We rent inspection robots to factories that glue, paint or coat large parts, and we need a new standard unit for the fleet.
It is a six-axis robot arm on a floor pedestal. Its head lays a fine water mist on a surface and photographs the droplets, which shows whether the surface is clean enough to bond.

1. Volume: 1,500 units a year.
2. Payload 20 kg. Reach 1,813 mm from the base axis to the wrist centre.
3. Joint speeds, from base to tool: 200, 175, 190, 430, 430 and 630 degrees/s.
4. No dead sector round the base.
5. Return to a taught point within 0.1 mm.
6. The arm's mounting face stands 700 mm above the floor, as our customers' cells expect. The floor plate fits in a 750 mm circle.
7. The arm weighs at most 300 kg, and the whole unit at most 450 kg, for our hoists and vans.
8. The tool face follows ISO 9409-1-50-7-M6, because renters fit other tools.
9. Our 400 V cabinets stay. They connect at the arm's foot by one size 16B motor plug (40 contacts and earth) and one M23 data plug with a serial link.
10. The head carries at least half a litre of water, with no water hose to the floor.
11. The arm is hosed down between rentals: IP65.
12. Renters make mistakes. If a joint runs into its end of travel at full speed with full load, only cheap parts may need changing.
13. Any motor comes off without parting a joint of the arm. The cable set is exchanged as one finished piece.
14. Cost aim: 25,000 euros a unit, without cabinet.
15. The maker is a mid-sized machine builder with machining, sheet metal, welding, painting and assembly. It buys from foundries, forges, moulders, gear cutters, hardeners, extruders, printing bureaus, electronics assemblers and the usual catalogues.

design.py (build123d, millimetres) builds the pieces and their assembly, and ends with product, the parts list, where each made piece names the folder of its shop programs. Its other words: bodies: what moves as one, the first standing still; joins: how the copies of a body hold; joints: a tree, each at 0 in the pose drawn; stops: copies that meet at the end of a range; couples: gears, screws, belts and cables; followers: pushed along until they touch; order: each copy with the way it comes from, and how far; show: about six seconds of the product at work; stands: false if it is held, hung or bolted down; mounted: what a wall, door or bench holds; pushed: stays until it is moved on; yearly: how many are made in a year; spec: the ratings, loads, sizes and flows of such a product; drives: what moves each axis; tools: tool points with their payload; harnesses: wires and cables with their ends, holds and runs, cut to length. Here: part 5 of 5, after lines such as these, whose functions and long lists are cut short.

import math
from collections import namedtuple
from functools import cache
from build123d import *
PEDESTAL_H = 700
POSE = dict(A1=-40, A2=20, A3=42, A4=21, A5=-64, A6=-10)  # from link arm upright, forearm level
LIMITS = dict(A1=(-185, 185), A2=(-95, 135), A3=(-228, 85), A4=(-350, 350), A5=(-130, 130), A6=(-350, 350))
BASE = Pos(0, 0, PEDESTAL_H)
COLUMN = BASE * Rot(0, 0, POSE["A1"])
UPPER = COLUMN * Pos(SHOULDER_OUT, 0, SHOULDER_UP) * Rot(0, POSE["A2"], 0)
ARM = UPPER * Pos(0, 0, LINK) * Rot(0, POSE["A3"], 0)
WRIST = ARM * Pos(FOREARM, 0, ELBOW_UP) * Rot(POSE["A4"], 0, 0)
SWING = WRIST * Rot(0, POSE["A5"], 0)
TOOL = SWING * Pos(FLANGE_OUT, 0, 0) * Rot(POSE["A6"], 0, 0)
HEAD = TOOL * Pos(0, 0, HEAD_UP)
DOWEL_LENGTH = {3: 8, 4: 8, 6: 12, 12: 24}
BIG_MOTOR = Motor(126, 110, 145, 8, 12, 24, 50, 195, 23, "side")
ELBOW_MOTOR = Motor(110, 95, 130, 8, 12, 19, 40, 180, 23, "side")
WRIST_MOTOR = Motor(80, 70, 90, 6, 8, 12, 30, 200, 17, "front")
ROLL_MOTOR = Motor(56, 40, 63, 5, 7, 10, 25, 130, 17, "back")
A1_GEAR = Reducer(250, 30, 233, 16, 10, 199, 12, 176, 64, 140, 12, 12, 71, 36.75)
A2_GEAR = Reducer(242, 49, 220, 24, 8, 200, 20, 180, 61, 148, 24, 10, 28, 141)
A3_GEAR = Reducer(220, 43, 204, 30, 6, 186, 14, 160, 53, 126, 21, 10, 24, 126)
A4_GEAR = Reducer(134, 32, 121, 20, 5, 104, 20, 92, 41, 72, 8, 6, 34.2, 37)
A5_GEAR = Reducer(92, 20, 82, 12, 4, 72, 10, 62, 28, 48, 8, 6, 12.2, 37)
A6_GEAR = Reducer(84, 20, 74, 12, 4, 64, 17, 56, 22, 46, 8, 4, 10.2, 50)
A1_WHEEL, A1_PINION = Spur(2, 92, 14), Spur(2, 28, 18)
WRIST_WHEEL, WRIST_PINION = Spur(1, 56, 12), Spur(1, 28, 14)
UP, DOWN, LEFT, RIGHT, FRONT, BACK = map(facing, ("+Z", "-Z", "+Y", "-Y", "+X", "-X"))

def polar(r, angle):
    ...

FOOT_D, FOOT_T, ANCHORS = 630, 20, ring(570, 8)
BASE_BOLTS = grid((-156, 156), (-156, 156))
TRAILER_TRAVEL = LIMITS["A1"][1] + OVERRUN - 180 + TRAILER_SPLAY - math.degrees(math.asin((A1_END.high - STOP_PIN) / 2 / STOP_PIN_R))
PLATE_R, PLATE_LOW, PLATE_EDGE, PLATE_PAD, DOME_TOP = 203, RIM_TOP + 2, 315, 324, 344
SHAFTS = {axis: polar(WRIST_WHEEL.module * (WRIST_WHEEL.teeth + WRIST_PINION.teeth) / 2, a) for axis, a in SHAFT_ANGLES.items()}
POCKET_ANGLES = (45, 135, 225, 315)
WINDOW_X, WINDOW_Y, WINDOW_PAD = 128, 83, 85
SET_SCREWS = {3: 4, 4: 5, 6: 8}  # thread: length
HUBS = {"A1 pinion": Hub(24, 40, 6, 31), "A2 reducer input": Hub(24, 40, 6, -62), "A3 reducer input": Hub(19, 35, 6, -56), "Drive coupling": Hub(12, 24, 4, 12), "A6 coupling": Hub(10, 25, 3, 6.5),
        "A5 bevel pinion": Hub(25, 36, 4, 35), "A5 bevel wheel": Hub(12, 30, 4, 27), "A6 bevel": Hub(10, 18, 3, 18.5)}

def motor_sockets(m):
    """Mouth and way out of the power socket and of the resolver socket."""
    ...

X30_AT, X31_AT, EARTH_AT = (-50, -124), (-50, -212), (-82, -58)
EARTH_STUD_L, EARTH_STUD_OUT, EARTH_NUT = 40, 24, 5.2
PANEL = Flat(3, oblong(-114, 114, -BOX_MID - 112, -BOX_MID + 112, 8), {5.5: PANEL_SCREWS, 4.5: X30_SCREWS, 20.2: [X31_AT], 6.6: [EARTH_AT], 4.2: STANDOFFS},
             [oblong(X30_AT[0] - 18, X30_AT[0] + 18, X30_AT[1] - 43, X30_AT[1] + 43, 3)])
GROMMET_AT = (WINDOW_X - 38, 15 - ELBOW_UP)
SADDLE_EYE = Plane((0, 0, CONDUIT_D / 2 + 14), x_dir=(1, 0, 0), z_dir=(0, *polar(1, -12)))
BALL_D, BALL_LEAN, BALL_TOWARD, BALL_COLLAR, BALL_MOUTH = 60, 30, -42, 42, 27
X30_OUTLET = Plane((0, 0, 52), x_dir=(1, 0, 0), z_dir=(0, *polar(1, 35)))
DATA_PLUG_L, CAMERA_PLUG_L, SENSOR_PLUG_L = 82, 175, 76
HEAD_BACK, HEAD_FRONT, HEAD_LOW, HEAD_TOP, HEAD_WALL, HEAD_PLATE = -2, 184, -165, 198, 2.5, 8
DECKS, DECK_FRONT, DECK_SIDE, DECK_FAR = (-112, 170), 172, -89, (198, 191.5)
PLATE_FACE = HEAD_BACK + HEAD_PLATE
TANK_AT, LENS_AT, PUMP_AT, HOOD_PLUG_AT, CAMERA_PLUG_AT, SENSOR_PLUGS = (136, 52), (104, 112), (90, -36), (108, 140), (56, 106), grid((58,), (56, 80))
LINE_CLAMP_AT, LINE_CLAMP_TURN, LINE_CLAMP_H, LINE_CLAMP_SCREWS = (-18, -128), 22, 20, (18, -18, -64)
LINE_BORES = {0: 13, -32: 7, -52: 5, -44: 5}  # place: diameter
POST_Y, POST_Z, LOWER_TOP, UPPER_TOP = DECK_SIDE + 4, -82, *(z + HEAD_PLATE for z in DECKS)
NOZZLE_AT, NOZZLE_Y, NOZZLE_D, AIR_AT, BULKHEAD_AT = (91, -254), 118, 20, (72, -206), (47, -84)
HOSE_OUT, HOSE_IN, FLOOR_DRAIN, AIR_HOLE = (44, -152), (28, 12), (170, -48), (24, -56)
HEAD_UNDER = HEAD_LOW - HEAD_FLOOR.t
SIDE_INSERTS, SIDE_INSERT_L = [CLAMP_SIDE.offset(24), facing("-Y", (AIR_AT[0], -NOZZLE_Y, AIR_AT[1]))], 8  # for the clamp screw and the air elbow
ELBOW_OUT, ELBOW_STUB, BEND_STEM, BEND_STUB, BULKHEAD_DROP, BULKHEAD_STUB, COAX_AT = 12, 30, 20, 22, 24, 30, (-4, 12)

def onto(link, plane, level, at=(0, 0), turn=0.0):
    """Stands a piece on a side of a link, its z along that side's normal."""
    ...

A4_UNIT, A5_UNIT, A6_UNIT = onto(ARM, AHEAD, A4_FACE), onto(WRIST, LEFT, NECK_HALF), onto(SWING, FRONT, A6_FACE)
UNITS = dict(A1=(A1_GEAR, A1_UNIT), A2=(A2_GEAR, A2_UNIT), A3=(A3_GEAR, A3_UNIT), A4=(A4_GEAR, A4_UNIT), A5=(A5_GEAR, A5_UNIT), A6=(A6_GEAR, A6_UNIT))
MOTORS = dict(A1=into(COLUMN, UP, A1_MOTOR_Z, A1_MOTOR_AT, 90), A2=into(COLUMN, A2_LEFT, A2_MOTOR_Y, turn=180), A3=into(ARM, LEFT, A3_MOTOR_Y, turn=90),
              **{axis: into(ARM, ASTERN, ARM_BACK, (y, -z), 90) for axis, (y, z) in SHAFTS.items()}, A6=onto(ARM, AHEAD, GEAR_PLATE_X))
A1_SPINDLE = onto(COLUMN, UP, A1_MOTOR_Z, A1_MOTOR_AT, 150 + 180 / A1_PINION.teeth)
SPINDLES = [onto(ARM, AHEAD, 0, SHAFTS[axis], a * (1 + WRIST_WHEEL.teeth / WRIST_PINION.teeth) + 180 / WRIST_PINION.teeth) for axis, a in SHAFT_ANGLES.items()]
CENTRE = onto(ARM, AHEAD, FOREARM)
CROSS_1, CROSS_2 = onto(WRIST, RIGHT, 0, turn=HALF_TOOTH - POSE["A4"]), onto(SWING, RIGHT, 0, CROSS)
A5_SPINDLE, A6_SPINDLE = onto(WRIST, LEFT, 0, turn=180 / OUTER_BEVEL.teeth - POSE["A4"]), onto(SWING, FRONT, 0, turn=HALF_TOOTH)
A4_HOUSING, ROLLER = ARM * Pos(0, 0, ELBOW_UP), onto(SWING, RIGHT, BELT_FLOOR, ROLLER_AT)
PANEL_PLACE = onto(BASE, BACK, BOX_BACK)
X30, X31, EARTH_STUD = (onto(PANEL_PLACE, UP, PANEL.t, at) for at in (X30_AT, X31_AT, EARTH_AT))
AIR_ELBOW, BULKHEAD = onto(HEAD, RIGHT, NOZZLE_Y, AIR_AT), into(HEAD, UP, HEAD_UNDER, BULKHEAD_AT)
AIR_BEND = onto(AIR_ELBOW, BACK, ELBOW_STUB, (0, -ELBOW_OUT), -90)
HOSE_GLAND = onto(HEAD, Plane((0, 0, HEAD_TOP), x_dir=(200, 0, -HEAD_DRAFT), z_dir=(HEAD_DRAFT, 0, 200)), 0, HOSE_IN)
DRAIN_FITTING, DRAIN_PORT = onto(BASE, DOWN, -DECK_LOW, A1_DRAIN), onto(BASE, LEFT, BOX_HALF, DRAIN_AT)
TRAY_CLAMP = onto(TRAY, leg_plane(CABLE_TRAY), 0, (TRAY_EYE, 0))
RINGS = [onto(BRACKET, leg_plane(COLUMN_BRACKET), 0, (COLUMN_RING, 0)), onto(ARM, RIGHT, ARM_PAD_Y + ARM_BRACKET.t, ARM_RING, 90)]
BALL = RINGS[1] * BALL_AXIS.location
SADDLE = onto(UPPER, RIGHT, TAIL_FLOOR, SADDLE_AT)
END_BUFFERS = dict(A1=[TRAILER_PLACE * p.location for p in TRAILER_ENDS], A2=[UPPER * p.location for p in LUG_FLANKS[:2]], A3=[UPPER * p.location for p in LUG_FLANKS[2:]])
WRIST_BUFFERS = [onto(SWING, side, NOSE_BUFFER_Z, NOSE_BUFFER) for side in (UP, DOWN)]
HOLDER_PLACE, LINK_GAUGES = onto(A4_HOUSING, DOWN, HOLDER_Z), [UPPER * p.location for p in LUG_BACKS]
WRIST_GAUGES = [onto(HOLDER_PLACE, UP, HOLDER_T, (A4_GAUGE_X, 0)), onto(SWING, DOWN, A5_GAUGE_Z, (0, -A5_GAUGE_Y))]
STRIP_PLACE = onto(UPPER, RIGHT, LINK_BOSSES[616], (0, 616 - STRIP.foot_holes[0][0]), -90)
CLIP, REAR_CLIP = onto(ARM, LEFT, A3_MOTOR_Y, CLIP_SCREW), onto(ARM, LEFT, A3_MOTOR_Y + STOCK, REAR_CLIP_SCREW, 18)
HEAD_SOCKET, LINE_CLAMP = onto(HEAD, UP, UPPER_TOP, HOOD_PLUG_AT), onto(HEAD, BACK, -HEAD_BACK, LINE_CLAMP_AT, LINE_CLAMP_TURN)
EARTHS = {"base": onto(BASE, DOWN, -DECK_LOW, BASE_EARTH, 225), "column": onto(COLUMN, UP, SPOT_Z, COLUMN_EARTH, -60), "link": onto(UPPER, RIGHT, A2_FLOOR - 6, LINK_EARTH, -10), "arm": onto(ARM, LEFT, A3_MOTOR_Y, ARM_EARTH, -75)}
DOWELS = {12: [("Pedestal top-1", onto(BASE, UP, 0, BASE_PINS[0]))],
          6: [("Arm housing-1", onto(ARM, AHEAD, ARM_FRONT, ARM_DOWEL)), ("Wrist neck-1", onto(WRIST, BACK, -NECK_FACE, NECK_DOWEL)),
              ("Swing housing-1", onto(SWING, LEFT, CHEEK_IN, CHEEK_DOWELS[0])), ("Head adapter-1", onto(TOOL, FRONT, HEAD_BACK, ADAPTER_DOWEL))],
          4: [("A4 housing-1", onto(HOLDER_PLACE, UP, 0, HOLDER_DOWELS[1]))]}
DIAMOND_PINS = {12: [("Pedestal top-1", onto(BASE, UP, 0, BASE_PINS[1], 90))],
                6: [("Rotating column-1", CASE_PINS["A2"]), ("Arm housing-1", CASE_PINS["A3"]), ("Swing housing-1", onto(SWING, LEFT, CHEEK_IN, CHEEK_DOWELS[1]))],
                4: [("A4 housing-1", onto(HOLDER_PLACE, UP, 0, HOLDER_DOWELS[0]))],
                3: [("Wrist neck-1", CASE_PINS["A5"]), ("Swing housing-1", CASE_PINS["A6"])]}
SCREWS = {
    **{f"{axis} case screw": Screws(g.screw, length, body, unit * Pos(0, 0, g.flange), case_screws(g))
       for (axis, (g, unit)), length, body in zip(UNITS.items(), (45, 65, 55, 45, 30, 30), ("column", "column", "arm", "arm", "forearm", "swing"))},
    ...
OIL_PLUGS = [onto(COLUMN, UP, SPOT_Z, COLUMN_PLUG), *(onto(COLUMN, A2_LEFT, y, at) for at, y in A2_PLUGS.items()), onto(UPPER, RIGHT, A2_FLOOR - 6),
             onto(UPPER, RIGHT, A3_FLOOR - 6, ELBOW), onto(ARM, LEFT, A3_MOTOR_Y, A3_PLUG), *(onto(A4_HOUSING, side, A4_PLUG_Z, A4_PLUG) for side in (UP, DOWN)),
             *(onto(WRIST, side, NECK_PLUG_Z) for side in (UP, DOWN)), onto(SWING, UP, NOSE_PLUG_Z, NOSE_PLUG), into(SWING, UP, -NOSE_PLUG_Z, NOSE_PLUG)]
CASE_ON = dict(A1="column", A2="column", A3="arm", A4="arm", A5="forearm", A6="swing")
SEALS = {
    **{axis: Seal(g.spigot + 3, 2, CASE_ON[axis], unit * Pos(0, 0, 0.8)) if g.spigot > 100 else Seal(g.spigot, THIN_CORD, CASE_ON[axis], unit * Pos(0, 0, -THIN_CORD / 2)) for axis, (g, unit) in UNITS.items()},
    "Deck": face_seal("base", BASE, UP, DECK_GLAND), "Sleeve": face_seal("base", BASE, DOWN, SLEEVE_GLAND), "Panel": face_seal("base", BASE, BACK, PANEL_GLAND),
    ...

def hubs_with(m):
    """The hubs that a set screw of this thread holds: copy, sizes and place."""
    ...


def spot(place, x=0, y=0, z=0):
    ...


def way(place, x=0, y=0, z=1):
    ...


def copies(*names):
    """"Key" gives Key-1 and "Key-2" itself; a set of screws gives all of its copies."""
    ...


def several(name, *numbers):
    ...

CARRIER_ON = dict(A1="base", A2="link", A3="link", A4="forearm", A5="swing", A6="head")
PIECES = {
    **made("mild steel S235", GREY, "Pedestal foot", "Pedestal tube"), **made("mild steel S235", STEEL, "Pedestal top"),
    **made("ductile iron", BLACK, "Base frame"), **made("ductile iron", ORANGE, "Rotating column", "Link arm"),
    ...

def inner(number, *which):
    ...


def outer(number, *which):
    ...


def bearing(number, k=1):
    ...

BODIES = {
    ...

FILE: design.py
    "forearm": copies("Forearm tube", "Wrist neck", "Circlip 52", "Shim 42", "Forearm seal", "Neck seal", "Cross shaft seal-1", "Rating plate") + several("Drive rivet", 1, 2)
    + several("Oil plug", 9, 10) + outer(6805, 1) + outer(6205, 1) + outer(6000, 1, 2) + inner(6807, 1),
    "swing": copies("Swing housing", "Drive cheek", "Gear cover", "Bearing spacer", "Cross shaft seal-2", "Shim 22", "Circlip 32", "Wave spring", "Toothed belt", "Roller hub", "Wrist gauge-2")
    + several("Cover screw", 1, 2) + several("Wrist buffer", 1, 2) + several("Oil plug", 11, 12) + outer(6807, 1) + outer(6200, 1, 2),
    "head": copies("Tool flange", "Tool dowel", "Head adapter", "Line clamp", "Head back plate", "Lower deck", "Upper deck", "Cover post", "Head floor", "Head shell", "Tank cover", "Light hood", "Nozzle holder", "Nozzle", "Nozzle bulkhead", "Air elbow", "Air bend", "Hose gland", "Dome light", "Lens", "Camera",
                   "Dosing pump", "Water tank", "Tank cap", "Head socket", "Head plug", "Head gland", "Camera plug") + several("Sensor plug", 1, 2) + several("Holder insert", 1, 2) + several("Side insert", 1, 2) + several("Bulkhead nut", 1, 2),
    "A1 input": copies("A1 reducer input"), "A1 rotor": copies("A1 motor rotor", "A1 pinion"),
    **{f"{axis} rotor": copies(f"{axis} motor rotor", f"{axis} reducer input") for axis in ("A2", "A3")},
    **{f"{axis} rotor": [f"{axis} motor rotor-1", f"Drive coupling-{k}", f"Drive shaft-{k}", f"Wrist pinion-{k}", *several("Key 4", 2 * k - 1, 2 * k),
                         *several("Shaft circlip 12", *range(4 * k - 3, 4 * k + 1)), *inner(6901, 2 * k - 1, 2 * k)] for k, axis in enumerate(SHAFTS, 1)},
    "A4 input": copies("A4 reducer input", "A4 wheel"), "A5 input": copies("A5 reducer input", "A5 bevel wheel", "Key 4-7", "Shim 12"),
    "A6 input": copies("A6 reducer input", "A6 bevel-4", "Key 3-7", "Shim 10-4"),
    "A5 tube": copies("A5 tube", "A5 wheel", "A5 bevel pinion") + several("Key 4", 5, 6) + several("Shaft circlip 25", 1, 2, 3, 4, 5) + several("Shim 25", 1, 2) + several("A6 shaft seal", 1, 2)
    + inner(6805, 1) + inner(6205, 1) + outer(6800, 1, 2),
    "A6 rotor": copies("A6 motor rotor", "A6 coupling-1", "Coupling spider", "A6 coupling-2", "A6 shaft", "A6 bevel-1", "Shim 10-1") + several("Key 3", 1, 2) + several("Shaft circlip 10", 1, 2) + inner(6800, 1, 2),
    "first cross shaft": copies("Cross shaft-1", "A6 bevel-2", "Shim 10-2", "Belt pulley-1") + several("Key 3", 3, 4) + several("Shaft circlip 10", 3, 4, 5, 6) + inner(6000, 1, 2),
    "second cross shaft": copies("Cross shaft-2", "A6 bevel-3", "Shim 10-3", "Belt pulley-2") + several("Key 3", 5, 6) + several("Shaft circlip 10", 7, 8, 9, 10) + inner(6200, 1, 2),
}
for axis in UNITS:
    BODIES[CASE_ON[axis]] += copies(f"{axis} reducer case", f"{axis} reducer seal") + several(f"{axis} reducer bearing", 1, 2)
    BODIES[CARRIER_ON[axis]] += copies(f"{axis} reducer carrier")
    BODIES["column" if axis < "A3" else "arm"] += copies(*(f"{axis} motor {part}" for part in ("stator", "brake", "resolver")))
for name, s in SCREWS.items():
    BODIES[s.body] += copies(name)
for name, s in SEALS.items():
    BODIES[s.body] += copies(f"{name} O-ring")
SET_SCREW_OF = {hub: (f"Set screw M{m}-{k}", place) for m in SET_SCREWS for k, (hub, _, place) in enumerate(hubs_with(m), 1)}
PINS = {"Dowel": DOWELS, "Diamond pin": DIAMOND_PINS}
DOWEL_SEATS = {f"{kind} {d}-{k}": seat for kind, sizes in PINS.items() for d, pins in sizes.items() for k, (seat, _) in enumerate(pins, 1)}
for body, held in BODIES.items():
    held += [SET_SCREW_OF[c][0] for c in held if c in SET_SCREW_OF] + [pin for pin, seat in DOWEL_SEATS.items() if seat in held] + [f"{body.title()} earth screw-1"] * (body in EARTHS)

PRESSED = {  # a shaft or seat, and what is pressed on or into it; hubs carry their torque by keys
    "Connector panel-1": several("Standoff", 1, 2, 3, 4), "Cable tray-1": several("Tray nut", 1, 2), "Rotating column-1": ["Sleeve seal-1", "Stop pin-1"], "Tool flange-1": ["Tool dowel-1"],
    "Nozzle holder-1": several("Holder insert", 1, 2) + several("Side insert", 1, 2), "Air elbow-1": ["Air bend-1"], "Ball holder-1": ["Ball band-1"],
    "A4 reducer input-1": ["A4 wheel-1"],  # shrunk on warm
    **{shaft: [c for c in BODIES[body] if c != shaft and not any(word in c for word in ("motor", "circlip", "coupling", "spider", "Set screw", "Shim"))] for shaft, body in (
        ("Drive shaft-1", "A4 rotor"), ("Drive shaft-2", "A5 rotor"), ("A5 tube-1", "A5 tube"), ("A6 shaft-1", "A6 rotor"), ("Cross shaft-1", "first cross shaft"), ("Cross shaft-2", "second cross shaft"))},
    "A5 reducer input-1": ["Key 4-7"], "A6 reducer input-1": ["Key 3-7"], "Gear plate-1": several("Drive shaft seal", 1, 2), "Bearing spacer-1": ["Cross shaft seal-2"],
    "Forearm tube-1": ["Forearm seal-1"], "Wrist neck-1": outer(6000, 1, 2) + inner(6807, 1) + ["Neck seal-1", "Cross shaft seal-1"] + several("Drive rivet", 1, 2)}
JOINS = [["Pedestal tube-1", "Pedestal foot-1", "weld"], ["Pedestal top-1", "Pedestal tube-1", "weld"],  # MAG fillets all round
         ["Motor plug-1", "Motor socket-1", "snap"],
         ["Head plug-1", "Head socket-1", "press"],  # pushed on its contacts and held by the locking lever
         *([c, seat, "press"] for seat, held in PRESSED.items() for c in held), *([pin, seat, "press"] for pin, seat in DOWEL_SEATS.items())]


def hinge(name, on, place, axis=(0, 0, 1), moves=None):
    travel = {"range": [limit - POSE[name] for limit in LIMITS[name]]} if name in LIMITS else {}
    return {"name": name, "type": "hinge", "on": on, "moves": moves or name, "at": spot(place), "axis": way(place, *axis), **travel}


X, Y = (1, 0, 0), (0, 1, 0)
# The ranges are the controller's. A1, A2, A3 and A5 meet a buffer just beyond each end; A4 and A6 carry no cable and turn freely
# A2's forward end keeps the link off the four corners of the base's fork flanges, even with the buffer crushed to half
JOINTS = [
    hinge("A1", "base", COLUMN, moves="column"), hinge("A2", "column", UPPER, Y, "link"), hinge("A3", "link", ARM, Y, "arm"),
    hinge("A4", "arm", WRIST, X, "forearm"), hinge("A5", "forearm", SWING, Y, "swing"), hinge("A6", "swing", TOOL, X, "head"),
    hinge("A1 input", "column", COLUMN), hinge("A1 rotor", "column", A1_SPINDLE), hinge("A2 rotor", "column", UPPER, Y), hinge("A3 rotor", "arm", ARM, Y),
    hinge("A4 input", "arm", A4_UNIT), hinge("A4 rotor", "arm", SPINDLES[0]),
    hinge("A5 input", "forearm", A5_SPINDLE), hinge("A5 tube", "forearm", CENTRE), hinge("A5 rotor", "arm", SPINDLES[1]),
    hinge("A6 input", "swing", A6_SPINDLE), hinge("second cross shaft", "swing", CROSS_2), hinge("first cross shaft", "forearm", CROSS_1), hinge("A6 rotor", "forearm", CENTRE),
    hinge("belt roller", "swing", ROLLER), hinge("trailing stop", "base", BASE) | {"range": [-TRAILER_TRAVEL, TRAILER_TRAVEL]}]
STOPS = [{"joint": "trailing stop", "at": s * TRAILER_TRAVEL, "between": copies("Base frame", f"A1 end buffer-{k}")} for k, s in ((1, -1), (2, 1))]


def reduces(axis, follows, ratio):
    return {"follows": follows, "drive": axis, "ratio": ratio, "between": copies(f"{axis} reducer input", f"{axis} reducer carrier"), "unit": True}


def meshes(follows, drive, ratio, *between):
    return {"follows": follows, "drive": drive, "ratio": ratio, "between": copies(*between)}


WRIST_STAGE = -WRIST_WHEEL.teeth / WRIST_PINION.teeth
# The wrist is coupled: the A5 motor also follows A4, and the A6 motor also A4 and A5. Each follows only its own axis here
COUPLES = [
    reduces("A1", "A1 input", -A1_GEAR.ratio), meshes("A1 rotor", "A1 input", -A1_WHEEL.teeth / A1_PINION.teeth, "A1 pinion", "A1 reducer input"),
    reduces("A2", "A2 rotor", A2_GEAR.ratio), reduces("A3", "A3 rotor", -A3_GEAR.ratio),
    reduces("A4", "A4 input", -A4_GEAR.ratio), meshes("A4 rotor", "A4 input", WRIST_STAGE, "Wrist pinion-1", "A4 wheel"),
    reduces("A5", "A5 input", -A5_GEAR.ratio), meshes("A5 tube", "A5 input", 1, "A5 bevel pinion", "A5 bevel wheel"), meshes("A5 rotor", "A5 tube", WRIST_STAGE, "Wrist pinion-2", "A5 wheel"),
    reduces("A6", "A6 input", -A6_GEAR.ratio), meshes("second cross shaft", "A6 input", -1, "A6 bevel-3", "A6 bevel-4"),
    {"follows": "first cross shaft", "drive": "second cross shaft", "between": several("Belt pulley", 1, 2), "belt": "Toothed belt-1"},
    {"follows": "belt roller", "drive": "second cross shaft", "between": copies("Belt roller", "Belt pulley-2"), "belt": "Toothed belt-1", "crossed": True},  # it runs on the belt's back
    meshes("A6 rotor", "first cross shaft", 1, "A6 bevel-1", "A6 bevel-2")]


def put(names, place=None, travel=60, axis=(0, 0, 1)):
    """One step; the pieces come along the place's axis, or from the other side if travel is negative."""
    step = {"put": names if isinstance(names, list) else [names] if names[0] == "@" else copies(names)}
    return step | {"from": way(place, *(math.copysign(1, travel) * v for v in axis)), "travel": abs(travel)} if place else step


def drive_in(*names):
    return [put(n, SCREWS[n].face, 210 if "motor" in n else SCREWS[n].length + 1) for n in names]


def put_by(names, link, *moves):
    return {"put": names, "path": [list((link * Pos(*v)).position - link.position) for v in moves]}


def drive_in_pockets(name, link):
    """Four screws are laid into each pocket from the side, then run forward with a short key."""
    return [put_by(copies(name)[4 * k:4 * k + 4], link, (-SCREWS[name].length - 0.5, 0, 0), (0, *polar(40, -a))) for k, a in enumerate(POCKET_ANGLES)]


def built(name, steps, place, travel, axis=(0, 0, 1)):
    return [{"group": name, "steps": steps}, put("@" + name, place, travel, axis)]


def motor(axis):
    return copies(*(f"{axis} motor {part}" for part in ("stator", "rotor", "brake", "resolver")))


def reducer(axis):
    """The input gears of A2 and A3 go in with their motors."""
    return copies(*(f"{axis} reducer {part}" for part in ("case", "carrier", "seal", "input") if f"{axis} reducer {part}" not in HUBS)) + several(f"{axis} reducer bearing", 1, 2)


def fit_reducer(axis):
    unit = UNITS[axis][1]
    return [*built(f"{axis} gearbox", [put(reducer(axis)), put(f"{axis} O-ring", unit, -100)], unit, 120), *drive_in(f"{axis} case screw")]


def each(name, places, travel, *numbers):
    return [put(f"{name}-{k}", places[k - 1], travel) for k in numbers]


def plugs(*numbers):
    return each("Oil plug", OIL_PLUGS, 15, *numbers)


def pins(d, *numbers, kind="Dowel"):
    return each(f"{kind} {d}", [place for _, place in PINS[kind][d]], DOWEL_LENGTH[d], *numbers)


def fit_hub(hub, place, travel):
    screw = SET_SCREW_OF.get(copies(hub)[0])
    return [put(hub, place, travel), *([put(*screw, -12, X)] if screw else [])]


def keyed(key_copy, hub, place, travel):
    return [put(key_copy, place, 5, X), *fit_hub(hub, place, travel)]


def lay(name, travel=6):
    return put(f"{name} O-ring", SEALS[name].place, travel)


def clip(d, k, place, travel):
    return put(f"Shaft circlip {d}-{k}", place, travel)


def shimmed(shim_copy, key_copy, hub, place, travel):
    return [put(shim_copy, place, travel), *keyed(key_copy, hub, place, travel)]

def fit_motor(axis, hub, travel):
    return [*([lay(f"{axis} motor")] if f"{axis} motor" in SEALS else []), *built(f"{axis} motor", [put(motor(axis)), *fit_hub(hub, MOTORS[axis], 50)], MOTORS[axis], -travel), *drive_in(f"{axis} motor screw")]


SWING_STEPS = [
    put("Swing housing"), put("Wave spring", CROSS_1, -20), *pins(3, 2, kind="Diamond pin"), *pins(6, 3), *pins(6, 3, kind="Diamond pin"),
    *each("Wrist buffer", WRIST_BUFFERS, 10, 1, 2), *plugs(11, 12),
    *built("A6 gearbox", [put(reducer("A6")), lay("A6", -40), *shimmed("Shim 10-4", "Key 3-7", "A6 bevel-4", A6_SPINDLE, -25)], A6_UNIT, 50), *drive_in("A6 case screw"),
    *built("second cross shaft", [put("Cross shaft-2"), clip(10, 7, CROSS_2, -16), *shimmed("Shim 10-3", "Key 3-5", "A6 bevel-3", CROSS_2, -20), put(bearing(6200, 1), CROSS_2, 50),
                                  *built("sealed spacer", [put("Bearing spacer"), put("Cross shaft seal-2", CROSS_2, 10), lay("Spacer", 10)], CROSS_2, 40),
                                  put(bearing(6200, 2), CROSS_2, 30), clip(10, 9, CROSS_2, 22), clip(10, 8, CROSS_2, 16)], CROSS_2, 70),
    put("Shim 22", CROSS_2, 25), put("Circlip 32", CROSS_2, 25), put("Tool flange", A6_UNIT, 10), *drive_in("A6 carrier screw"), put("Tool dowel", A6_UNIT, 10)]
WRIST_STEPS = [
    put("Wrist neck"), *pins(3, 1, kind="Diamond pin"), *pins(6, 2), *plugs(9, 10), put("Rating plate", WRIST, -10, Y), put(several("Drive rivet", 1, 2), WRIST, -10, Y),
    *built("first cross shaft", [put("Cross shaft-1"), clip(10, 3, CROSS_1, -16), *shimmed("Shim 10-2", "Key 3-3", "A6 bevel-2", CROSS_1, -20), put(bearing(6000, 1), CROSS_1, 50)], CROSS_1, -120),
    put("Cross shaft seal-1", CROSS_1, 40), put(bearing(6000, 2), CROSS_1, 30), clip(10, 5, CROSS_1, 22), clip(10, 4, CROSS_1, 16), put(bearing(6807), CROSS_1, 30),
    *built("wrist shafts", [put("A5 tube"), clip(25, 2, CENTRE, 80), put("Shim 25-1", CENTRE, 80), put(bearing(6205), CENTRE, 80), clip(25, 5, CENTRE, 60), clip(25, 3, CENTRE, 22),
                            *shimmed("Shim 25-2", "Key 4-6", "A5 bevel pinion", CENTRE, 25),
                            *built("inner shaft", [put("A6 shaft"), put("A6 shaft seal-2", CENTRE, 25), put(bearing(6800, 2), CENTRE, 25), clip(10, 2, CENTRE, 16),
                                                   *shimmed("Shim 10-1", "Key 3-2", "A6 bevel-1", CENTRE, 20)], CENTRE, 520),
                            put("A6 shaft seal-1", CENTRE, -30), put(bearing(6800, 1), CENTRE, -30), clip(10, 1, CENTRE, -20)], CENTRE, -125),
    put("Shim 42", CENTRE, -440), put("Circlip 52", CENTRE, -440), put("Neck seal", CENTRE, -410), put("Forearm tube", CENTRE, -410), *drive_in_pockets("Neck screw", WRIST),
    put("Forearm seal", CENTRE, -140), put(bearing(6805), CENTRE, -140), lay("Forearm", 140),
    *built("A4 stage", [put("A4 housing"), *fit_reducer("A4"), *plugs(7, 8)], CENTRE, -130), *drive_in("A4 carrier screw"),
    put("A4 wheel", CENTRE, -80), clip(25, 4, CENTRE, -45), *keyed("Key 4-5", "A5 wheel", CENTRE, -65), clip(25, 1, CENTRE, -30), put("Key 3-1", CENTRE, 5, X), *fit_hub("A6 coupling-2", CENTRE, -20),
    *built("A5 gearbox", [put(reducer("A5")), lay("A5", -30), *shimmed("Shim 12", "Key 4-7", "A5 bevel wheel", A5_SPINDLE, -25)], A5_UNIT, 40), *drive_in("A5 case screw"),
    *built("swing", SWING_STEPS, CROSS_1, 140), put("Drive cheek", A5_UNIT, 35), *drive_in("A5 carrier screw", "Cheek screw"),
    put_by(["Key 3-6"], CROSS_2, (5, 0, 0), (0, 0, 20)), *keyed("Key 3-4", "Belt pulley-1", CROSS_1, 20), put("Toothed belt", CROSS_1, 20), put("Belt pulley-2", CROSS_2, 20), clip(10, 6, CROSS_1, 6), clip(10, 10, CROSS_2, 6),
    put(copies("Roller hub", "Belt roller"), ROLLER, 20), *drive_in("Roller screw"), lay("Cover"), put("Gear cover", CROSS_1, 10), put(several("Cover screw", 1, 2), CROSS_1, 30),
    *pins(4, 1, kind="Diamond pin"), *pins(4, 1), put("Gauge holder", HOLDER_PLACE, 10), *drive_in("Holder screw"), *each("Wrist gauge", WRIST_GAUGES, 20, 1, 2)]
GEAR_PLATE_STEPS = [put("Gear plate"), lay("Gear plate", 36), *fit_motor("A6", "A6 coupling", 50), put("Coupling spider", CENTRE, 30)]
for k, s in enumerate(SPINDLES, 1):
    GEAR_PLATE_STEPS += [*built(f"drive shaft {k}", [put(f"Drive shaft-{k}"), clip(12, 4 * k - 2, s, 85), put(bearing(6901, 2 * k - 1), s, 85), clip(12, 4 * k, s, 80),
                                                     put(f"Shaft spacer-{k}", s, 80), put(bearing(6901, 2 * k), s, 50)], s, 400),
                         put(f"Drive shaft seal-{k}", s, -360), put(f"Key 4-{2 * k - 1}", s, 5, X),
                         put(f"Circlip 24-{k}", s, 70), clip(12, 4 * k - 3, s, 40), *keyed(f"Key 4-{2 * k}", f"Wrist pinion-{k}", s, 35), clip(12, 4 * k - 1, s, 10)]
ARM_STEPS = [
    put("Arm housing"), *pins(6, 2, kind="Diamond pin"), *pins(6, 1), *fit_reducer("A3"), *fit_motor("A3", "A3 reducer input", 120), *plugs(6),
    *built("gear plate", GEAR_PLATE_STEPS, CENTRE, 360), *drive_in("Gear plate screw"),
    *(step for k, axis in enumerate(SHAFTS, 1) for step in fit_motor(axis, f"Drive coupling-{k}", 60)),
    *built("wrist", WRIST_STEPS, CENTRE, 85), *drive_in_pockets("Wrist screw", ARM)]
PANEL_STEPS = [
    put("Connector panel"), put(several("Standoff", 1, 2, 3, 4), X30, 12), put(copies("Motor socket", "Socket gasket", "Hood seal"), X30, 25), *drive_in("Socket screw"),
    put(several("Housing nut", 1, 2, 3, 4), X30, -15), put("Data plug", X30, 20), put("Socket nut", X30, -15),
    *built("earth stud", [put("Earth stud"), put("Earth nut-2", X30, 25)], X30, 25), put("Earth nut-1", X30, -18), put("Earth nut-3", X30, -12),  # the inner ring terminal lies between these two nuts
    put("Resolver board", X30, -10), *drive_in("Board screw")]
HEAD_STEPS = [
    put("Head back plate"),
    *built("optics", [put("Lower deck"), put("Cover post", HEAD, 10), *drive_in("Post screw"),
                      put("Lens", HEAD, 60), put("Dosing pump", HEAD, 10), *drive_in("Lens screw"), put("Camera", HEAD, 10), put("Water tank", HEAD, 10), put("Upper deck", HEAD, 55)], HEAD, 20, X),
    *drive_in("Deck screw"), put("Head socket", HEAD, 30), put("Head socket screw", HEAD, 80), put("Camera plug", HEAD, 35), put(several("Sensor plug", 1, 2), HEAD, 35),
    *built("head floor", [put("Head floor"), put("Light hood", HEAD, -10), put("Hood screw", HEAD, -170), put("Dome light", HEAD, -170), *drive_in("Light screw", "Floor drain screw"),
                          put("Nozzle bulkhead", HEAD, -12), put("Bulkhead nut-1", HEAD, 10),
                          *built("nozzle", [put("Nozzle holder"), put(several("Holder insert", 1, 2), HEAD, 10), *(put(f"Side insert-{k}", onto(HEAD, seat, 0), 25) for k, seat in enumerate(SIDE_INSERTS, 1)),
                                            put("Air elbow", AIR_ELBOW, 10), put("Air bend", AIR_BEND, 15), put("Nozzle", HEAD, -65, Y), *drive_in("Nozzle screw")], HEAD, -10), *drive_in("Nozzle holder screw")], HEAD, -20), *drive_in("Floor screw"),
    {"group": "shell", "steps": [put("Head shell"), put("Hose gland", HOSE_GLAND, 10), put_by(["Bulkhead nut-2"], HOSE_GLAND, (0, 0, -6), (-40, 0, 0))]},
    put_by(["@shell"], HEAD, (0, 0, 26), (220, 0, 0)), put_by(["Tank cover-1"], HEAD, (6, 0, 0), (0, 0, 26), (150, 0, 0)), *drive_in("Shell side screw", "Lower side screw", "Upper side screw", "Shell front screw"),
    put("Tank cap", HEAD, 330), put("Head plug", HEAD, 25), put("Head gland", HEAD, 10), put("Line clamp", LINE_CLAMP, 10), *drive_in("Line clamp screw")]
# The finished cable set is drawn in while the arm is still open, and laid into the slots of its brackets; these steps close its split holds and its covers
CABLE_STEPS = [
    *(put(f"{body.title()} earth screw", place, 8) for body, place in EARTHS.items()), put_by(["Column clamp-1"], COLUMN, (0, -58, 0), (-40, 0, 0), (0, 0, 400)), *drive_in("Column clamp screw"),
    put("Tray clamp", TRAY_CLAMP, 20), *drive_in("Tray clamp screw"), put("Conduit ring-1", RINGS[0], 40), *drive_in("Column ring screw"),
    put(copies("Ball holder", "Ball band"), RINGS[1], 10), *drive_in("Arm ring screw"), put(several("Cable clip", 1, 2), CLIP, 10), *drive_in("Clip screw", "Rear clip screw"),
    put("Saddle", UPPER, -100, Y), *drive_in("Saddle screw"), put("Hose strip", STRIP_PLACE, 30), *drive_in("Strip screw"),
    put_by(["Window cover-1"], ARM, (0, 4, 0), (0, 0, 40)), *drive_in("Window screw"), put("Grommet", ARM, 10, Y),
    {"group": "panel", "steps": PANEL_STEPS}, put("@panel", X30, 40), *drive_in("Panel screw")]
ANCHOR_COPIES = several("Floor anchor", *range(1, len(ANCHORS) + 1))
ORDER = [
    put("Base frame"), lay("Deck", 80), *built("trailing stop", [put("Trailing stop"), *each("A1 end buffer", END_BUFFERS["A1"], 12, 1, 2)], BASE, 60),
    *built("column", [put("Rotating column"), put("Sleeve seal", COLUMN, -50), put("Stop pin", COLUMN, -40), put("A1 buffer", COLUMN, 100, X), *drive_in("A1 buffer screw"), *fit_reducer("A1")], COLUMN, 90),
    *drive_in("A1 carrier screw"), lay("Sleeve", 220), put("Cable sleeve", BASE, -350), *drive_in("Sleeve screw"), put("Drain fitting", DRAIN_FITTING, 20),
    put("Drain port", DRAIN_PORT, 20), put_by(["Drain nut-1"], BASE, (0, -40, 0), (-120, 0, 0)),
    *built("tray", [put("Cable tray"), put(several("Tray nut", 1, 2), TRAY_CLAMP, -5)], BASE, -100), *drive_in("Tray screw"),
    *fit_motor("A1", "A1 pinion", 60), put("Zero gauge", COLUMN, 35), *drive_in("Gauge screw"),
    *pins(6, 1, kind="Diamond pin"), *fit_reducer("A2"), *fit_motor("A2", "A2 reducer input", 110), *plugs(1, 2, 3),
    *built("link", [put("Link arm"), lay("Shoulder"), lay("Elbow"), *(step for axis in ("A2", "A3") for step in each(f"{axis} end buffer", END_BUFFERS[axis], 12, 1, 2)),
                    *drive_in("Front buffer screw", "Rear buffer screw"), *each("Link gauge", LINK_GAUGES, 50, 1, 2)], UPPER, -60, Y), *drive_in("A2 carrier screw"),
    *built("arm", ARM_STEPS, ARM, 60, Y), *drive_in("A3 carrier screw"),
    put("Column bracket", COLUMN, 10), *drive_in("Column bracket screw"), put("Arm bracket", RINGS[1], 10), *drive_in("Arm bracket screw"), lay("Window"), lay("Panel"), *plugs(4, 5), *CABLE_STEPS,
    *built("pedestal", [put("Pedestal foot"), put("Pedestal tube", BASE, 20), put("Pedestal top", BASE, 20), *pins(12, 1), *pins(12, 1, kind="Diamond pin"), put(ANCHOR_COPIES, BASE, PEDESTAL_H + 20)], BASE, -50),  # anchored first, then the robot is craned onto it
    *(put_by([f"Base {part}-{k}"], BASE, (0, 0, 50), (x, y, 0)) for k, (x, y) in enumerate(BASE_BOLTS, 1) for part in ("washer", "bolt")), put("Earth nut-4", X30, 20), put("Motor plug", X30, 20),
    put("Head adapter", HEAD, 15, X), *drive_in("Tool screw"), *pins(6, 4), *built("head", HEAD_STEPS, HEAD, 25, X),
    *(put_by(copies("Adapter screw")[k:k + 3], HEAD, (-15, 0, 0), (0, 0, side)) for k, side in ((0, -40), (3, 40)))]


# ---- Wiring. The cabinet is left out. It feeds each motor from its own 400 V servo channel (A1 8 A, A2 9 A, A3 5 A, A4 and A5 2.5 A, A6 1.5 A) and each brake with 24 V, 1 A at most,
# through the motor plug; its stop circuit cuts both. The data plug brings 24 V, 0.5 A (fused on the board) and the serial link to the resolver board, which excites and reads
# six resolvers and winding sensors. The head has lines of its own: 48 V, 1.5 A for light, pump and nozzle, and Ethernet with power for the camera.
MOTOR_SIZES = dict(A1=BIG_MOTOR, A2=BIG_MOTOR, A3=ELBOW_MOTOR, A4=WRIST_MOTOR, A5=WRIST_MOTOR, A6=ROLL_MOTOR)
PHASES = dict(A1=("AWG16", 8), A2=("AWG16", 9), A3=("AWG18", 5), A4=("AWG22", 2.5), A5=("AWG22", 2.5), A6=("AWG22", 1.5))
POWER_CORES = dict(U="black", V="brown", PE="green-yellow", BRAKE_P="red", BRAKE_N="blue", W="grey")  # pins 1 to 6 of the 5 + PE insert, whose third contact leads
RESOLVER_CORES = dict(EXC_P="white", EXC_N="brown", SIN_P="green", SIN_N="yellow", COS_P="grey", COS_N="pink", TEMP="blue", GND="red", SHIELD="black")  # the last is the screen's sleeved drain wire


def resolver_net(axis, core):
    """Two resolvers share each excitation amplifier."""
    return core if core in ("GND", "SHIELD") else f"{core}{(int(axis[1]) + 1) // 2}" if "EXC" in core else f"{axis}_{core}"


def motor_wires():
    contacts = iter(range(1, 41))
    for axis, (size, amps) in PHASES.items():
        for pin, (core, colour) in enumerate(POWER_CORES.items(), 1):
            net, start = ("PE", "earth splice.1") if core == "PE" else (f"{axis}_{core}", f"X30.{next(contacts)}")
            wire, load = ("AWG24", 0.8) if "BRAKE" in core else (size, amps * (core != "PE"))
            yield [net, start, f"{axis} power.{pin}", f"{wire} {colour} PTFE 600 V flex", load]


def hold(place, x=0, y=0, z=0, axis=(0, 0, 1), by=None):
    return {"at": spot(place, x, y, z), "along": way(place, *axis), **({"by": by} if by else {})}


def end(on, by, place, at, out, **more):
    return {"on": on, "by": by, "at": spot(place, *at), "out": way(place, *out), **more}


def run(start, length, finish, place=None, *points, cover=None):
    return {"via": [start, length, *(spot(place, *p) for p in points), finish], **({"cover": cover} if cover else {})}


CONDUIT, ELBOW_CONDUIT, LEADS = "conduit 29", "conduit 23", "sleeve"
CABLE_SET = {
    "name": "Cable set", "after": "Oil plug-5",
    "ends": {"X30": end("Connector panel-1", "heavy-duty 40", X30, (0, 0, -PANEL.t - 12), (0, 0, -1), drawn="Motor socket-1", amps=16, mm2=2.5),
             "earth splice": {"by": "splice", "at": spot(BASE, -195, -35, 45), "along": way(BASE, 1, 0, 0.3)},
             "earth": end("Earth stud-1", "ring M6", PANEL_PLACE, (*EARTH_AT, -EARTH_NUT), (1, 0, 0), row=way(PANEL_PLACE, 0, 0, -1)),
             **{f"{body} earth": end(f"{body.title()} earth screw-1", "ring M5", place, (0, 0, 0), X, row=way(place)) for body, place in EARTHS.items()},
             **{f"{axis} board": {"board": "Resolver board-1", "ref": f"J{axis[1]}", "keyed": "numbered sleeves and stepped lengths"} for axis in MOTOR_SIZES},
             **{f"{axis} {kind}": end(f"{axis} motor resolver-1", f"M{m.plug} {len(cores)}", MOTORS[axis], *socket, keyed="power and signal inserts differ")
                for axis, m in MOTOR_SIZES.items() for (kind, cores), socket in zip((("power", POWER_CORES), ("resolver", RESOLVER_CORES)), motor_sockets(m))}},
    "holds": {"board fork": hold(BASE, -176, 30, 126, (0.5, -0.5, -2)), "base fork": hold(BASE, -145, -55, 85, X), "tray": hold(TRAY_CLAMP, z=8, by="Tray clamp-1"),
              "column": hold(COLUMN, z=DOME_TOP + 19, by="Column clamp-1"), "column fork": hold(COLUMN, z=392),
              "column ring": hold(RINGS[0], z=4, by="Conduit ring-1"), "arm ring": hold(BALL, z=BALL_MOUTH - 9, by="Ball holder-1"),
              "saddle": hold(SADDLE * SADDLE_EYE.location, by="Saddle-1"),
              "arm fork": hold(ARM, 208, -15, 48, Y), "clip": hold(CLIP, -16, 0, 24, X, "Cable clip-1"), "rear fork": hold(REAR_CLIP, -16, 0, 24, X, "Cable clip-2"),
              "window": hold(onto(ARM, LEFT, WINDOW_Y + 1.5, GROMMET_AT), by="Grommet-1"), "A6 fork": hold(ARM, 66, 22, 124, (-0.3, -1, 0.2))},
    "runs": [run("X30", 100, "base fork"), run("earth", 60, "earth splice"), run("earth splice", 75, "base fork"), *(run(f"{axis} board", length, "board fork") for axis, length in zip(MOTOR_SIZES, (58, 64, 50, 58, 52, 59))),
             run("board fork", 135, "base fork", BASE, (-185, 5, 88), (-180, -40, 80)),
             # A service loop lets the panel come 150 off the box with all its leads on
             run("base fork", 320, "tray", BASE, (-105, -55, 98), (-92, -48, 138), (-122, -32, 172), (-155, -15, 152), (-162, -2, 112), (-146, 8, 80), cover="ties"),
             # The lines lie loose side by side in a slack turn under A1, which winds and unwinds: 240 degrees a metre at the most
             run("tray", 770, "column", BASE, (-40, -45, 55), (40, -100, 45), (115, -50, 45), (115, 40, 50), (55, 80, 65), (5, 40, 110), (0, 5, 190), (0, 0, 300)), run("column", 29, "column fork", cover=LEADS),
             run("column fork", 230, "A1 power", COLUMN, (2, 25, 450), (25, 110, 495), cover=LEADS), run("column fork", 255, "A1 resolver", COLUMN, (-8, 22, 465), (22, 108, 528)),
             run("column fork", 280, "A2 power", COLUMN, (8, 35, 435), (40, 95, 400), (72, 150, 385), cover=LEADS), run("column fork", 310, "A2 resolver", COLUMN, (-4, 35, 432), (28, 105, 392), (70, 180, 385)),
             run("column fork", 265, "column ring", COLUMN, (-14, -14, 438), (-62, -36, 442), (-90, -70, 392), cover=LEADS),
             run("column ring", 435, "saddle", COLUMN, (-35, -190, 372), (40, -220, 405), (120, -215, 480), (165, -195, 560), cover=CONDUIT),
             # The elbow conduit is held at the shoulder only, so its whole length in the link arm shares the twist of A3
             run("saddle", 1085, "arm ring", UPPER, (0, -186, 400), (0, -193, 688), (58, -273, 755), (142, -320, 767), (217, -319, 744), (252, -255, 709), cover=ELBOW_CONDUIT),
             run("arm ring", 108, "arm fork", cover=LEADS),
             run("tray", 215, "base earth", BASE, (-80, 40, 100), (-85, 80, 180)), run("column fork", 140, "column earth", COLUMN, (-14, -22, 412), (-42, -72, 372)),
             run("saddle", 155, "link earth", UPPER, (36, -170, 50)), run("arm fork", 225, "arm earth", ARM, (185, 30, 48), (105, 22, 48)),
             run("arm fork", 285, "A3 power", ARM, (195, 70, 0), (140, 130, -65), cover=LEADS), run("arm fork", 318, "A3 resolver", ARM, (205, 85, 0), (145, 160, -65)),
             run("arm fork", 300, "window", ARM, (208, 70, 58), (150, 128, 100), (100, 120, 130), cover=LEADS), run("window", 72, "A6 fork", cover=LEADS),
             run("A6 fork", 65, "A6 power", cover=LEADS), run("A6 fork", 74, "A6 resolver"),
             run("arm fork", 268, "clip", ARM, (190, 32, 48), (110, 34, 62), cover=LEADS), run("clip", 66, "rear fork", cover=LEADS),
             run("rear fork", 118, "A4 power", cover=LEADS), run("rear fork", 122, "A4 resolver"), run("rear fork", 158, "A5 power", cover=LEADS), run("rear fork", 142, "A5 resolver")],
    "wires": [["PE", "X30.PE", "earth splice.1", "2.5 mm2 green-yellow"], ["PE", "earth splice.1", "earth.1", "2.5 mm2 green-yellow"],
              *(["PE", "earth splice.1", f"{body} earth.1", "AWG16 green-yellow PTFE flex"] for body in EARTHS), *motor_wires()],
    "cables": [{"kind": "8x0.14 screened twisted-pair robot cable", "d": 4.4, "from": f"{axis} board", "to": f"{axis} resolver",
                "cores": [[resolver_net(axis, core), str(pin), str(pin), colour, 0.035 if "EXC" in core else 0.002] for pin, (core, colour) in enumerate(RESOLVER_CORES.items(), 1)]} for axis in MOTOR_SIZES]}


def lead(name, kind, d, length, start, finish, place=None, *points):
    """A single cable or hose from one end to another."""
    return {"name": name, "ends": {"a": start, "b": finish}, "runs": [run("a", length, "b", place, *points)], "cables": [{"kind": kind, "d": d, "from": "a", "to": "b"}]}


def onward(body, place, at):
    """Where a cable goes on downward, to the cabinets."""
    return {"by": "open", "body": body, "at": spot(place, *at), "out": way(place)}


def head_line(name, kind, lengths, start, bow, bore, low_y):
    """It bows from its plug to the clamp on the head's back plate, and hangs from there."""
    # The head's lines have slack for scanning only, not for whole turns of A1, A4 and A6
    x = HEAD_BACK - LINE_CLAMP_H / 2
    return lead(name, kind, LINE_BORES[bore], 0, start, onward("head", HEAD, (x, low_y, -440))) | {
        "holds": {"clamp": hold(LINE_CLAMP, bore, 0, LINE_CLAMP_H / 2, Y, "Line clamp-1")},
        "runs": [run("a", lengths[0], "clamp", HEAD, *bow), run("clamp", lengths[1], "b", HEAD, (x, low_y + 12, -120))]}


def in_head(on, by, at, out, **more):
    return end(f"{on}-1", by, HEAD, at, out, **more)


Z, UNDER, OUTWARD = (0, 0, 1), (0, 0, -1), (0, -1, 0)
PUMP_TOP = LOWER_TOP + 84
HEAD_LOADS = dict(pump=0.25, light=0.65, nozzle=0.15)
HEAD_WIRES = {
    "name": "Head wires", "after": "Floor screw-1",
    "ends": {"socket": in_head("Head socket", "screw", (*HOOD_PLUG_AT, UPPER_TOP), UNDER, row=way(HEAD, *X), pitch=6), "pump": in_head("Dosing pump", "JST XH 2", (PUMP_AT[0] - 28, PUMP_AT[1], PUMP_TOP - 20), (-1, 0, 0)),
             "light": in_head("Dome light", "lead", (LENS_AT[0] - 30, LENS_AT[1] - 30, HEAD_UNDER), Z), "nozzle": in_head("Nozzle bulkhead", "solder", (*BULKHEAD_AT, HEAD_UNDER + 8), Z)},
    "holds": {"mount": hold(HEAD, PLATE_FACE + 3, 40, 40, by="tape") | {"on": "Head back plate-1"}, "fork": hold(HEAD, 18, 30, -10)},
    "runs": [run("socket", 225, "mount", HEAD, (80, 125, 135), (25, 60, 105), cover=LEADS), run("mount", 53, "fork", cover=LEADS), run("fork", 88, "pump"),
             run("fork", 190, "light", HEAD, (33, 55, -100), (45, 70, -130)), run("fork", 218, "nozzle", HEAD, (33, -20, -100), (47, -74, -130))],
    "wires": [[f"{load}_{pole}", f"socket.{2 * k + pin}", f"{load}.{pin}", f"AWG22 {colour}", amps] for k, (load, amps) in enumerate(HEAD_LOADS.items()) for pin, (pole, colour) in enumerate((("P", "red"), ("N", "blue")), 1)]}
HARNESSES = [
    CABLE_SET, HEAD_WIRES,
    {"name": "Board link", "after": "Resolver board-1", "runs": [run("X31", 155, "board")],
     "ends": {"X31": end("Data plug-1", "lead", X31, (0, 0, -14), UNDER), "board": {"board": "Resolver board-1", "ref": "J7"}},
     "cables": [{"kind": "4x0.25 twisted-pair cable", "d": 4.4, "from": "X31", "to": "board", "cores": [
         ["+24V", "1", "1", "brown", 0.5], ["GND", "2", "2", "blue", 0.5], ["LINK_A", "3", "3", "white", 0.05], ["LINK_B", "4", "4", "black", 0.05]]}]},
    lead("Drain hose", "oil-resistant PU hose 8x6", 8, 215, end("Drain fitting-1", "fitting", DRAIN_FITTING, (0, 0, 16), Z), end("Drain port-1", "fitting", DRAIN_PORT, (0, 0, -18), UNDER),
         BASE, (-60, 25, 145), (-110, 45, 118), (-155, 65, 110)) | {"after": "Oil plug-5"},
    lead("Motor cable", "black hybrid motor cable", 20, 695, end("Motor socket-1", "heavy-duty 40", X30 * X30_OUTLET.location, (0, 0, 92), Z, drawn="Motor plug-1"), onward("base", BASE, (-540, -50, -580)), BASE, (-450, -50, -70)),
    lead("Data cable", "grey screened cable", 9, 880, end("Connector panel-1", "M23 12", X31, (0, 0, DATA_PLUG_L), Z, drawn="Data plug-1"), onward("base", BASE, (-470, -10, -580)), BASE, (-410, -40, 170), (-450, -15, 0)),
    {"name": "Earth lead", "after": "Base bolt-4", "ends": {"a": end("Earth stud-1", "ring M6", EARTH_STUD, (0, 0, EARTH_NUT), (-1, 1, 0), row=way(PANEL_PLACE)), "b": onward("base", BASE, (-350, -140, -580))},
     "runs": [run("a", 670, "b", BASE, (-272, -126, -5))], "wires": [["PE", "a.1", "b.1", "16 mm2 green-yellow"]]},
    head_line("Head supply", "white cable", (415, 578), end("Head plug-1", "heavy-duty 10", HEAD_SOCKET, (0, 0, 152), Z, drawn="Head gland-1"), [(78, 128, 385), (22, 88, 345), (-12, 36, 215)], 0, -110),
    head_line("Camera line", "green Cat6 cable", (345, 588), in_head("Upper deck", "push-pull 8", (*CAMERA_PLUG_AT, UPPER_TOP + CAMERA_PLUG_L), Z, drawn="Camera plug-1"), [(38, 70, 370), (8, 20, 315), (-9, -18, 210)], -32, -130),
    *(head_line(f"Sensor line {k}", "black cable", (222 + 12 * k, 599 - 3 * k), in_head("Upper deck", "M12 4", (x, y, UPPER_TOP + SENSOR_PLUG_L), Z, drawn=f"Sensor plug-{k}"), [(35, y - 30, 290), (-8, 8 * k - 52, 210)], 8 * k - 60, 8 * k - 162)
      for k, (x, y) in enumerate(SENSOR_PLUGS, 1))]
HEAD_LEADS = [
    lead("Camera patch", "thin Cat6 cable", 3.8, 90, in_head("Camera plug", "solder", (*CAMERA_PLUG_AT, DECKS[1]), UNDER), in_head("Camera", "lead", (LENS_AT[0] - 16, LENS_AT[1] - 6, LOWER_TOP + 196), Z)),
    *(lead(name, "4x0.14 cable", 3.5, length, end(f"Sensor plug-{k}", "solder", HEAD, (*SENSOR_PLUGS[k - 1], DECKS[1]), UNDER), in_head(unit, "lead", at, Z)) for name, k, length, unit, at in (
        ("Pump control", 1, 220, "Dosing pump", (PUMP_AT[0], PUMP_AT[1] + 16, PUMP_TOP)), ("Camera trigger", 2, 90, "Camera", (LENS_AT[0] - 16, LENS_AT[1] - 18, LOWER_TOP + 196)))),
    lead("Suction hose", "black PU hose", 4, 0, in_head("Tank cap", "fitting", (TANK_AT[0] - 13, TANK_AT[1], HEAD_TOP + 46), (-1, 0, 0.3)), in_head("Dosing pump", "fitting", (PUMP_AT[0] - 16, PUMP_AT[1], PUMP_TOP), Z)) | {
        "holds": {"gland": hold(HOSE_GLAND, z=6, by="Hose gland-1")}, "runs": [run("a", 150, "gland", HEAD, (70, 32, 258), (34, 15, 242)), run("gland", 255, "b", HEAD, (*HOSE_IN, 170))]},
    lead("Water hose", "white PU hose", 4, 530, in_head("Dosing pump", "fitting", (PUMP_AT[0] - 10, PUMP_AT[1] + 24, LOWER_TOP + 30), Y), in_head("Nozzle", "fitting", (NOZZLE_AT[0], -NOZZLE_Y - 66, NOZZLE_AT[1]), OUTWARD),
         HEAD, (76, 46, -108), (56, 0, -148), (HOSE_OUT[0], -95, HOSE_OUT[1]), (HOSE_OUT[0], -125, HOSE_OUT[1]), (66, -195, -158), (90, -232, -208)),
    lead("Air hose", "black PU hose", 4, 195, in_head("Dosing pump", "fitting", (PUMP_AT[0] - 28, PUMP_AT[1] - 10, LOWER_TOP + 36), (-1, 0, 0)), end("Air bend-1", "fitting", AIR_BEND, (-BEND_STUB, 0, BEND_STEM), (-1, 0, 0)),
         HEAD, (32, -50, -108), (*AIR_HOLE, HEAD_LOW), (22, -70, -196)),
    lead("Nozzle lead", "black coax", 3, 188, end("Nozzle bulkhead-1", "lead", BULKHEAD, (0, BULKHEAD_STUB, BULKHEAD_DROP), Y),
         in_head("Nozzle", "lead", (NOZZLE_AT[0] + COAX_AT[0], -NOZZLE_Y - 46, NOZZLE_AT[1] + COAX_AT[1]), OUTWARD), HEAD, (54, -165, -190), (74, -196, -216))]
HARNESSES += [harness | {"after": "Floor screw-1"} for harness in HEAD_LEADS]

product = {
    "name": "Six-axis industrial robot, 20 kg at 1,813 mm, with inspection head",
    "yearly": 1500,
    "pieces": PIECES, "bodies": BODIES, "joins": JOINS, "joints": JOINTS, "couples": COUPLES, "order": ORDER, "harnesses": HARNESSES,
    "stops": STOPS, "followers": [{"joint": "trailing stop", "between": copies("Trailing stop", "Stop pin"), "pushed": True}],
    "drives": [{"joint": axis, "by": motor(axis)[:2], "rated": rated, "peak": peak, "speed": speed, "brake": True, **({"with": other} if other else {})} for axis, rated, peak, speed, other in (
        ("A1", 900, 2000, 200, None), ("A2", 1400, 3200, 175, None), ("A3", 620, 1500, 190, None), ("A4", 130, 260, 430, None), ("A5", 80, 160, 430, "A4"), ("A6", 30, 70, 630, "A4"))],  # A6's motor turns with A5 too
    "tools": [{"on": "Tool flange-1", "at": spot(TOOL), "payload_kg": 20}],
    "show": [{"move": {"A2": -20, "A3": -25, "A4": -23, "A5": 48, "A6": 10}, "seconds": 0.8},
             {"move": {"A1": -88}, "seconds": 1}, {"move": {"A1": 100}, "seconds": 1.6}, {"move": {"A1": 6}, "seconds": 1},
             {"move": {"A1": 7.0, "A2": 2.6, "A3": -4.0, "A4": 7.9, "A5": -0.2, "A6": -4.0}, "seconds": 0.8}, {"move": dict.fromkeys(POSE, 0), "seconds": 1.3, "steady": True}],
    "stands": False, "mounted": ["Pedestal foot-1", *ANCHOR_COPIES],
    "spec": {"grams": 250000 + 130000 + 10000,
             # From the tank's floor to its cap; hoses lead on through the pump to the nozzle
             "flows": [{"of": "water", "bar": 0.2, "in": spot(HEAD, *TANK_AT, LOWER_TOP + 8), "out": spot(HEAD, TANK_AT[0] - 12, TANK_AT[1], HEAD_TOP + 46), "bore": 1.5}]},
}
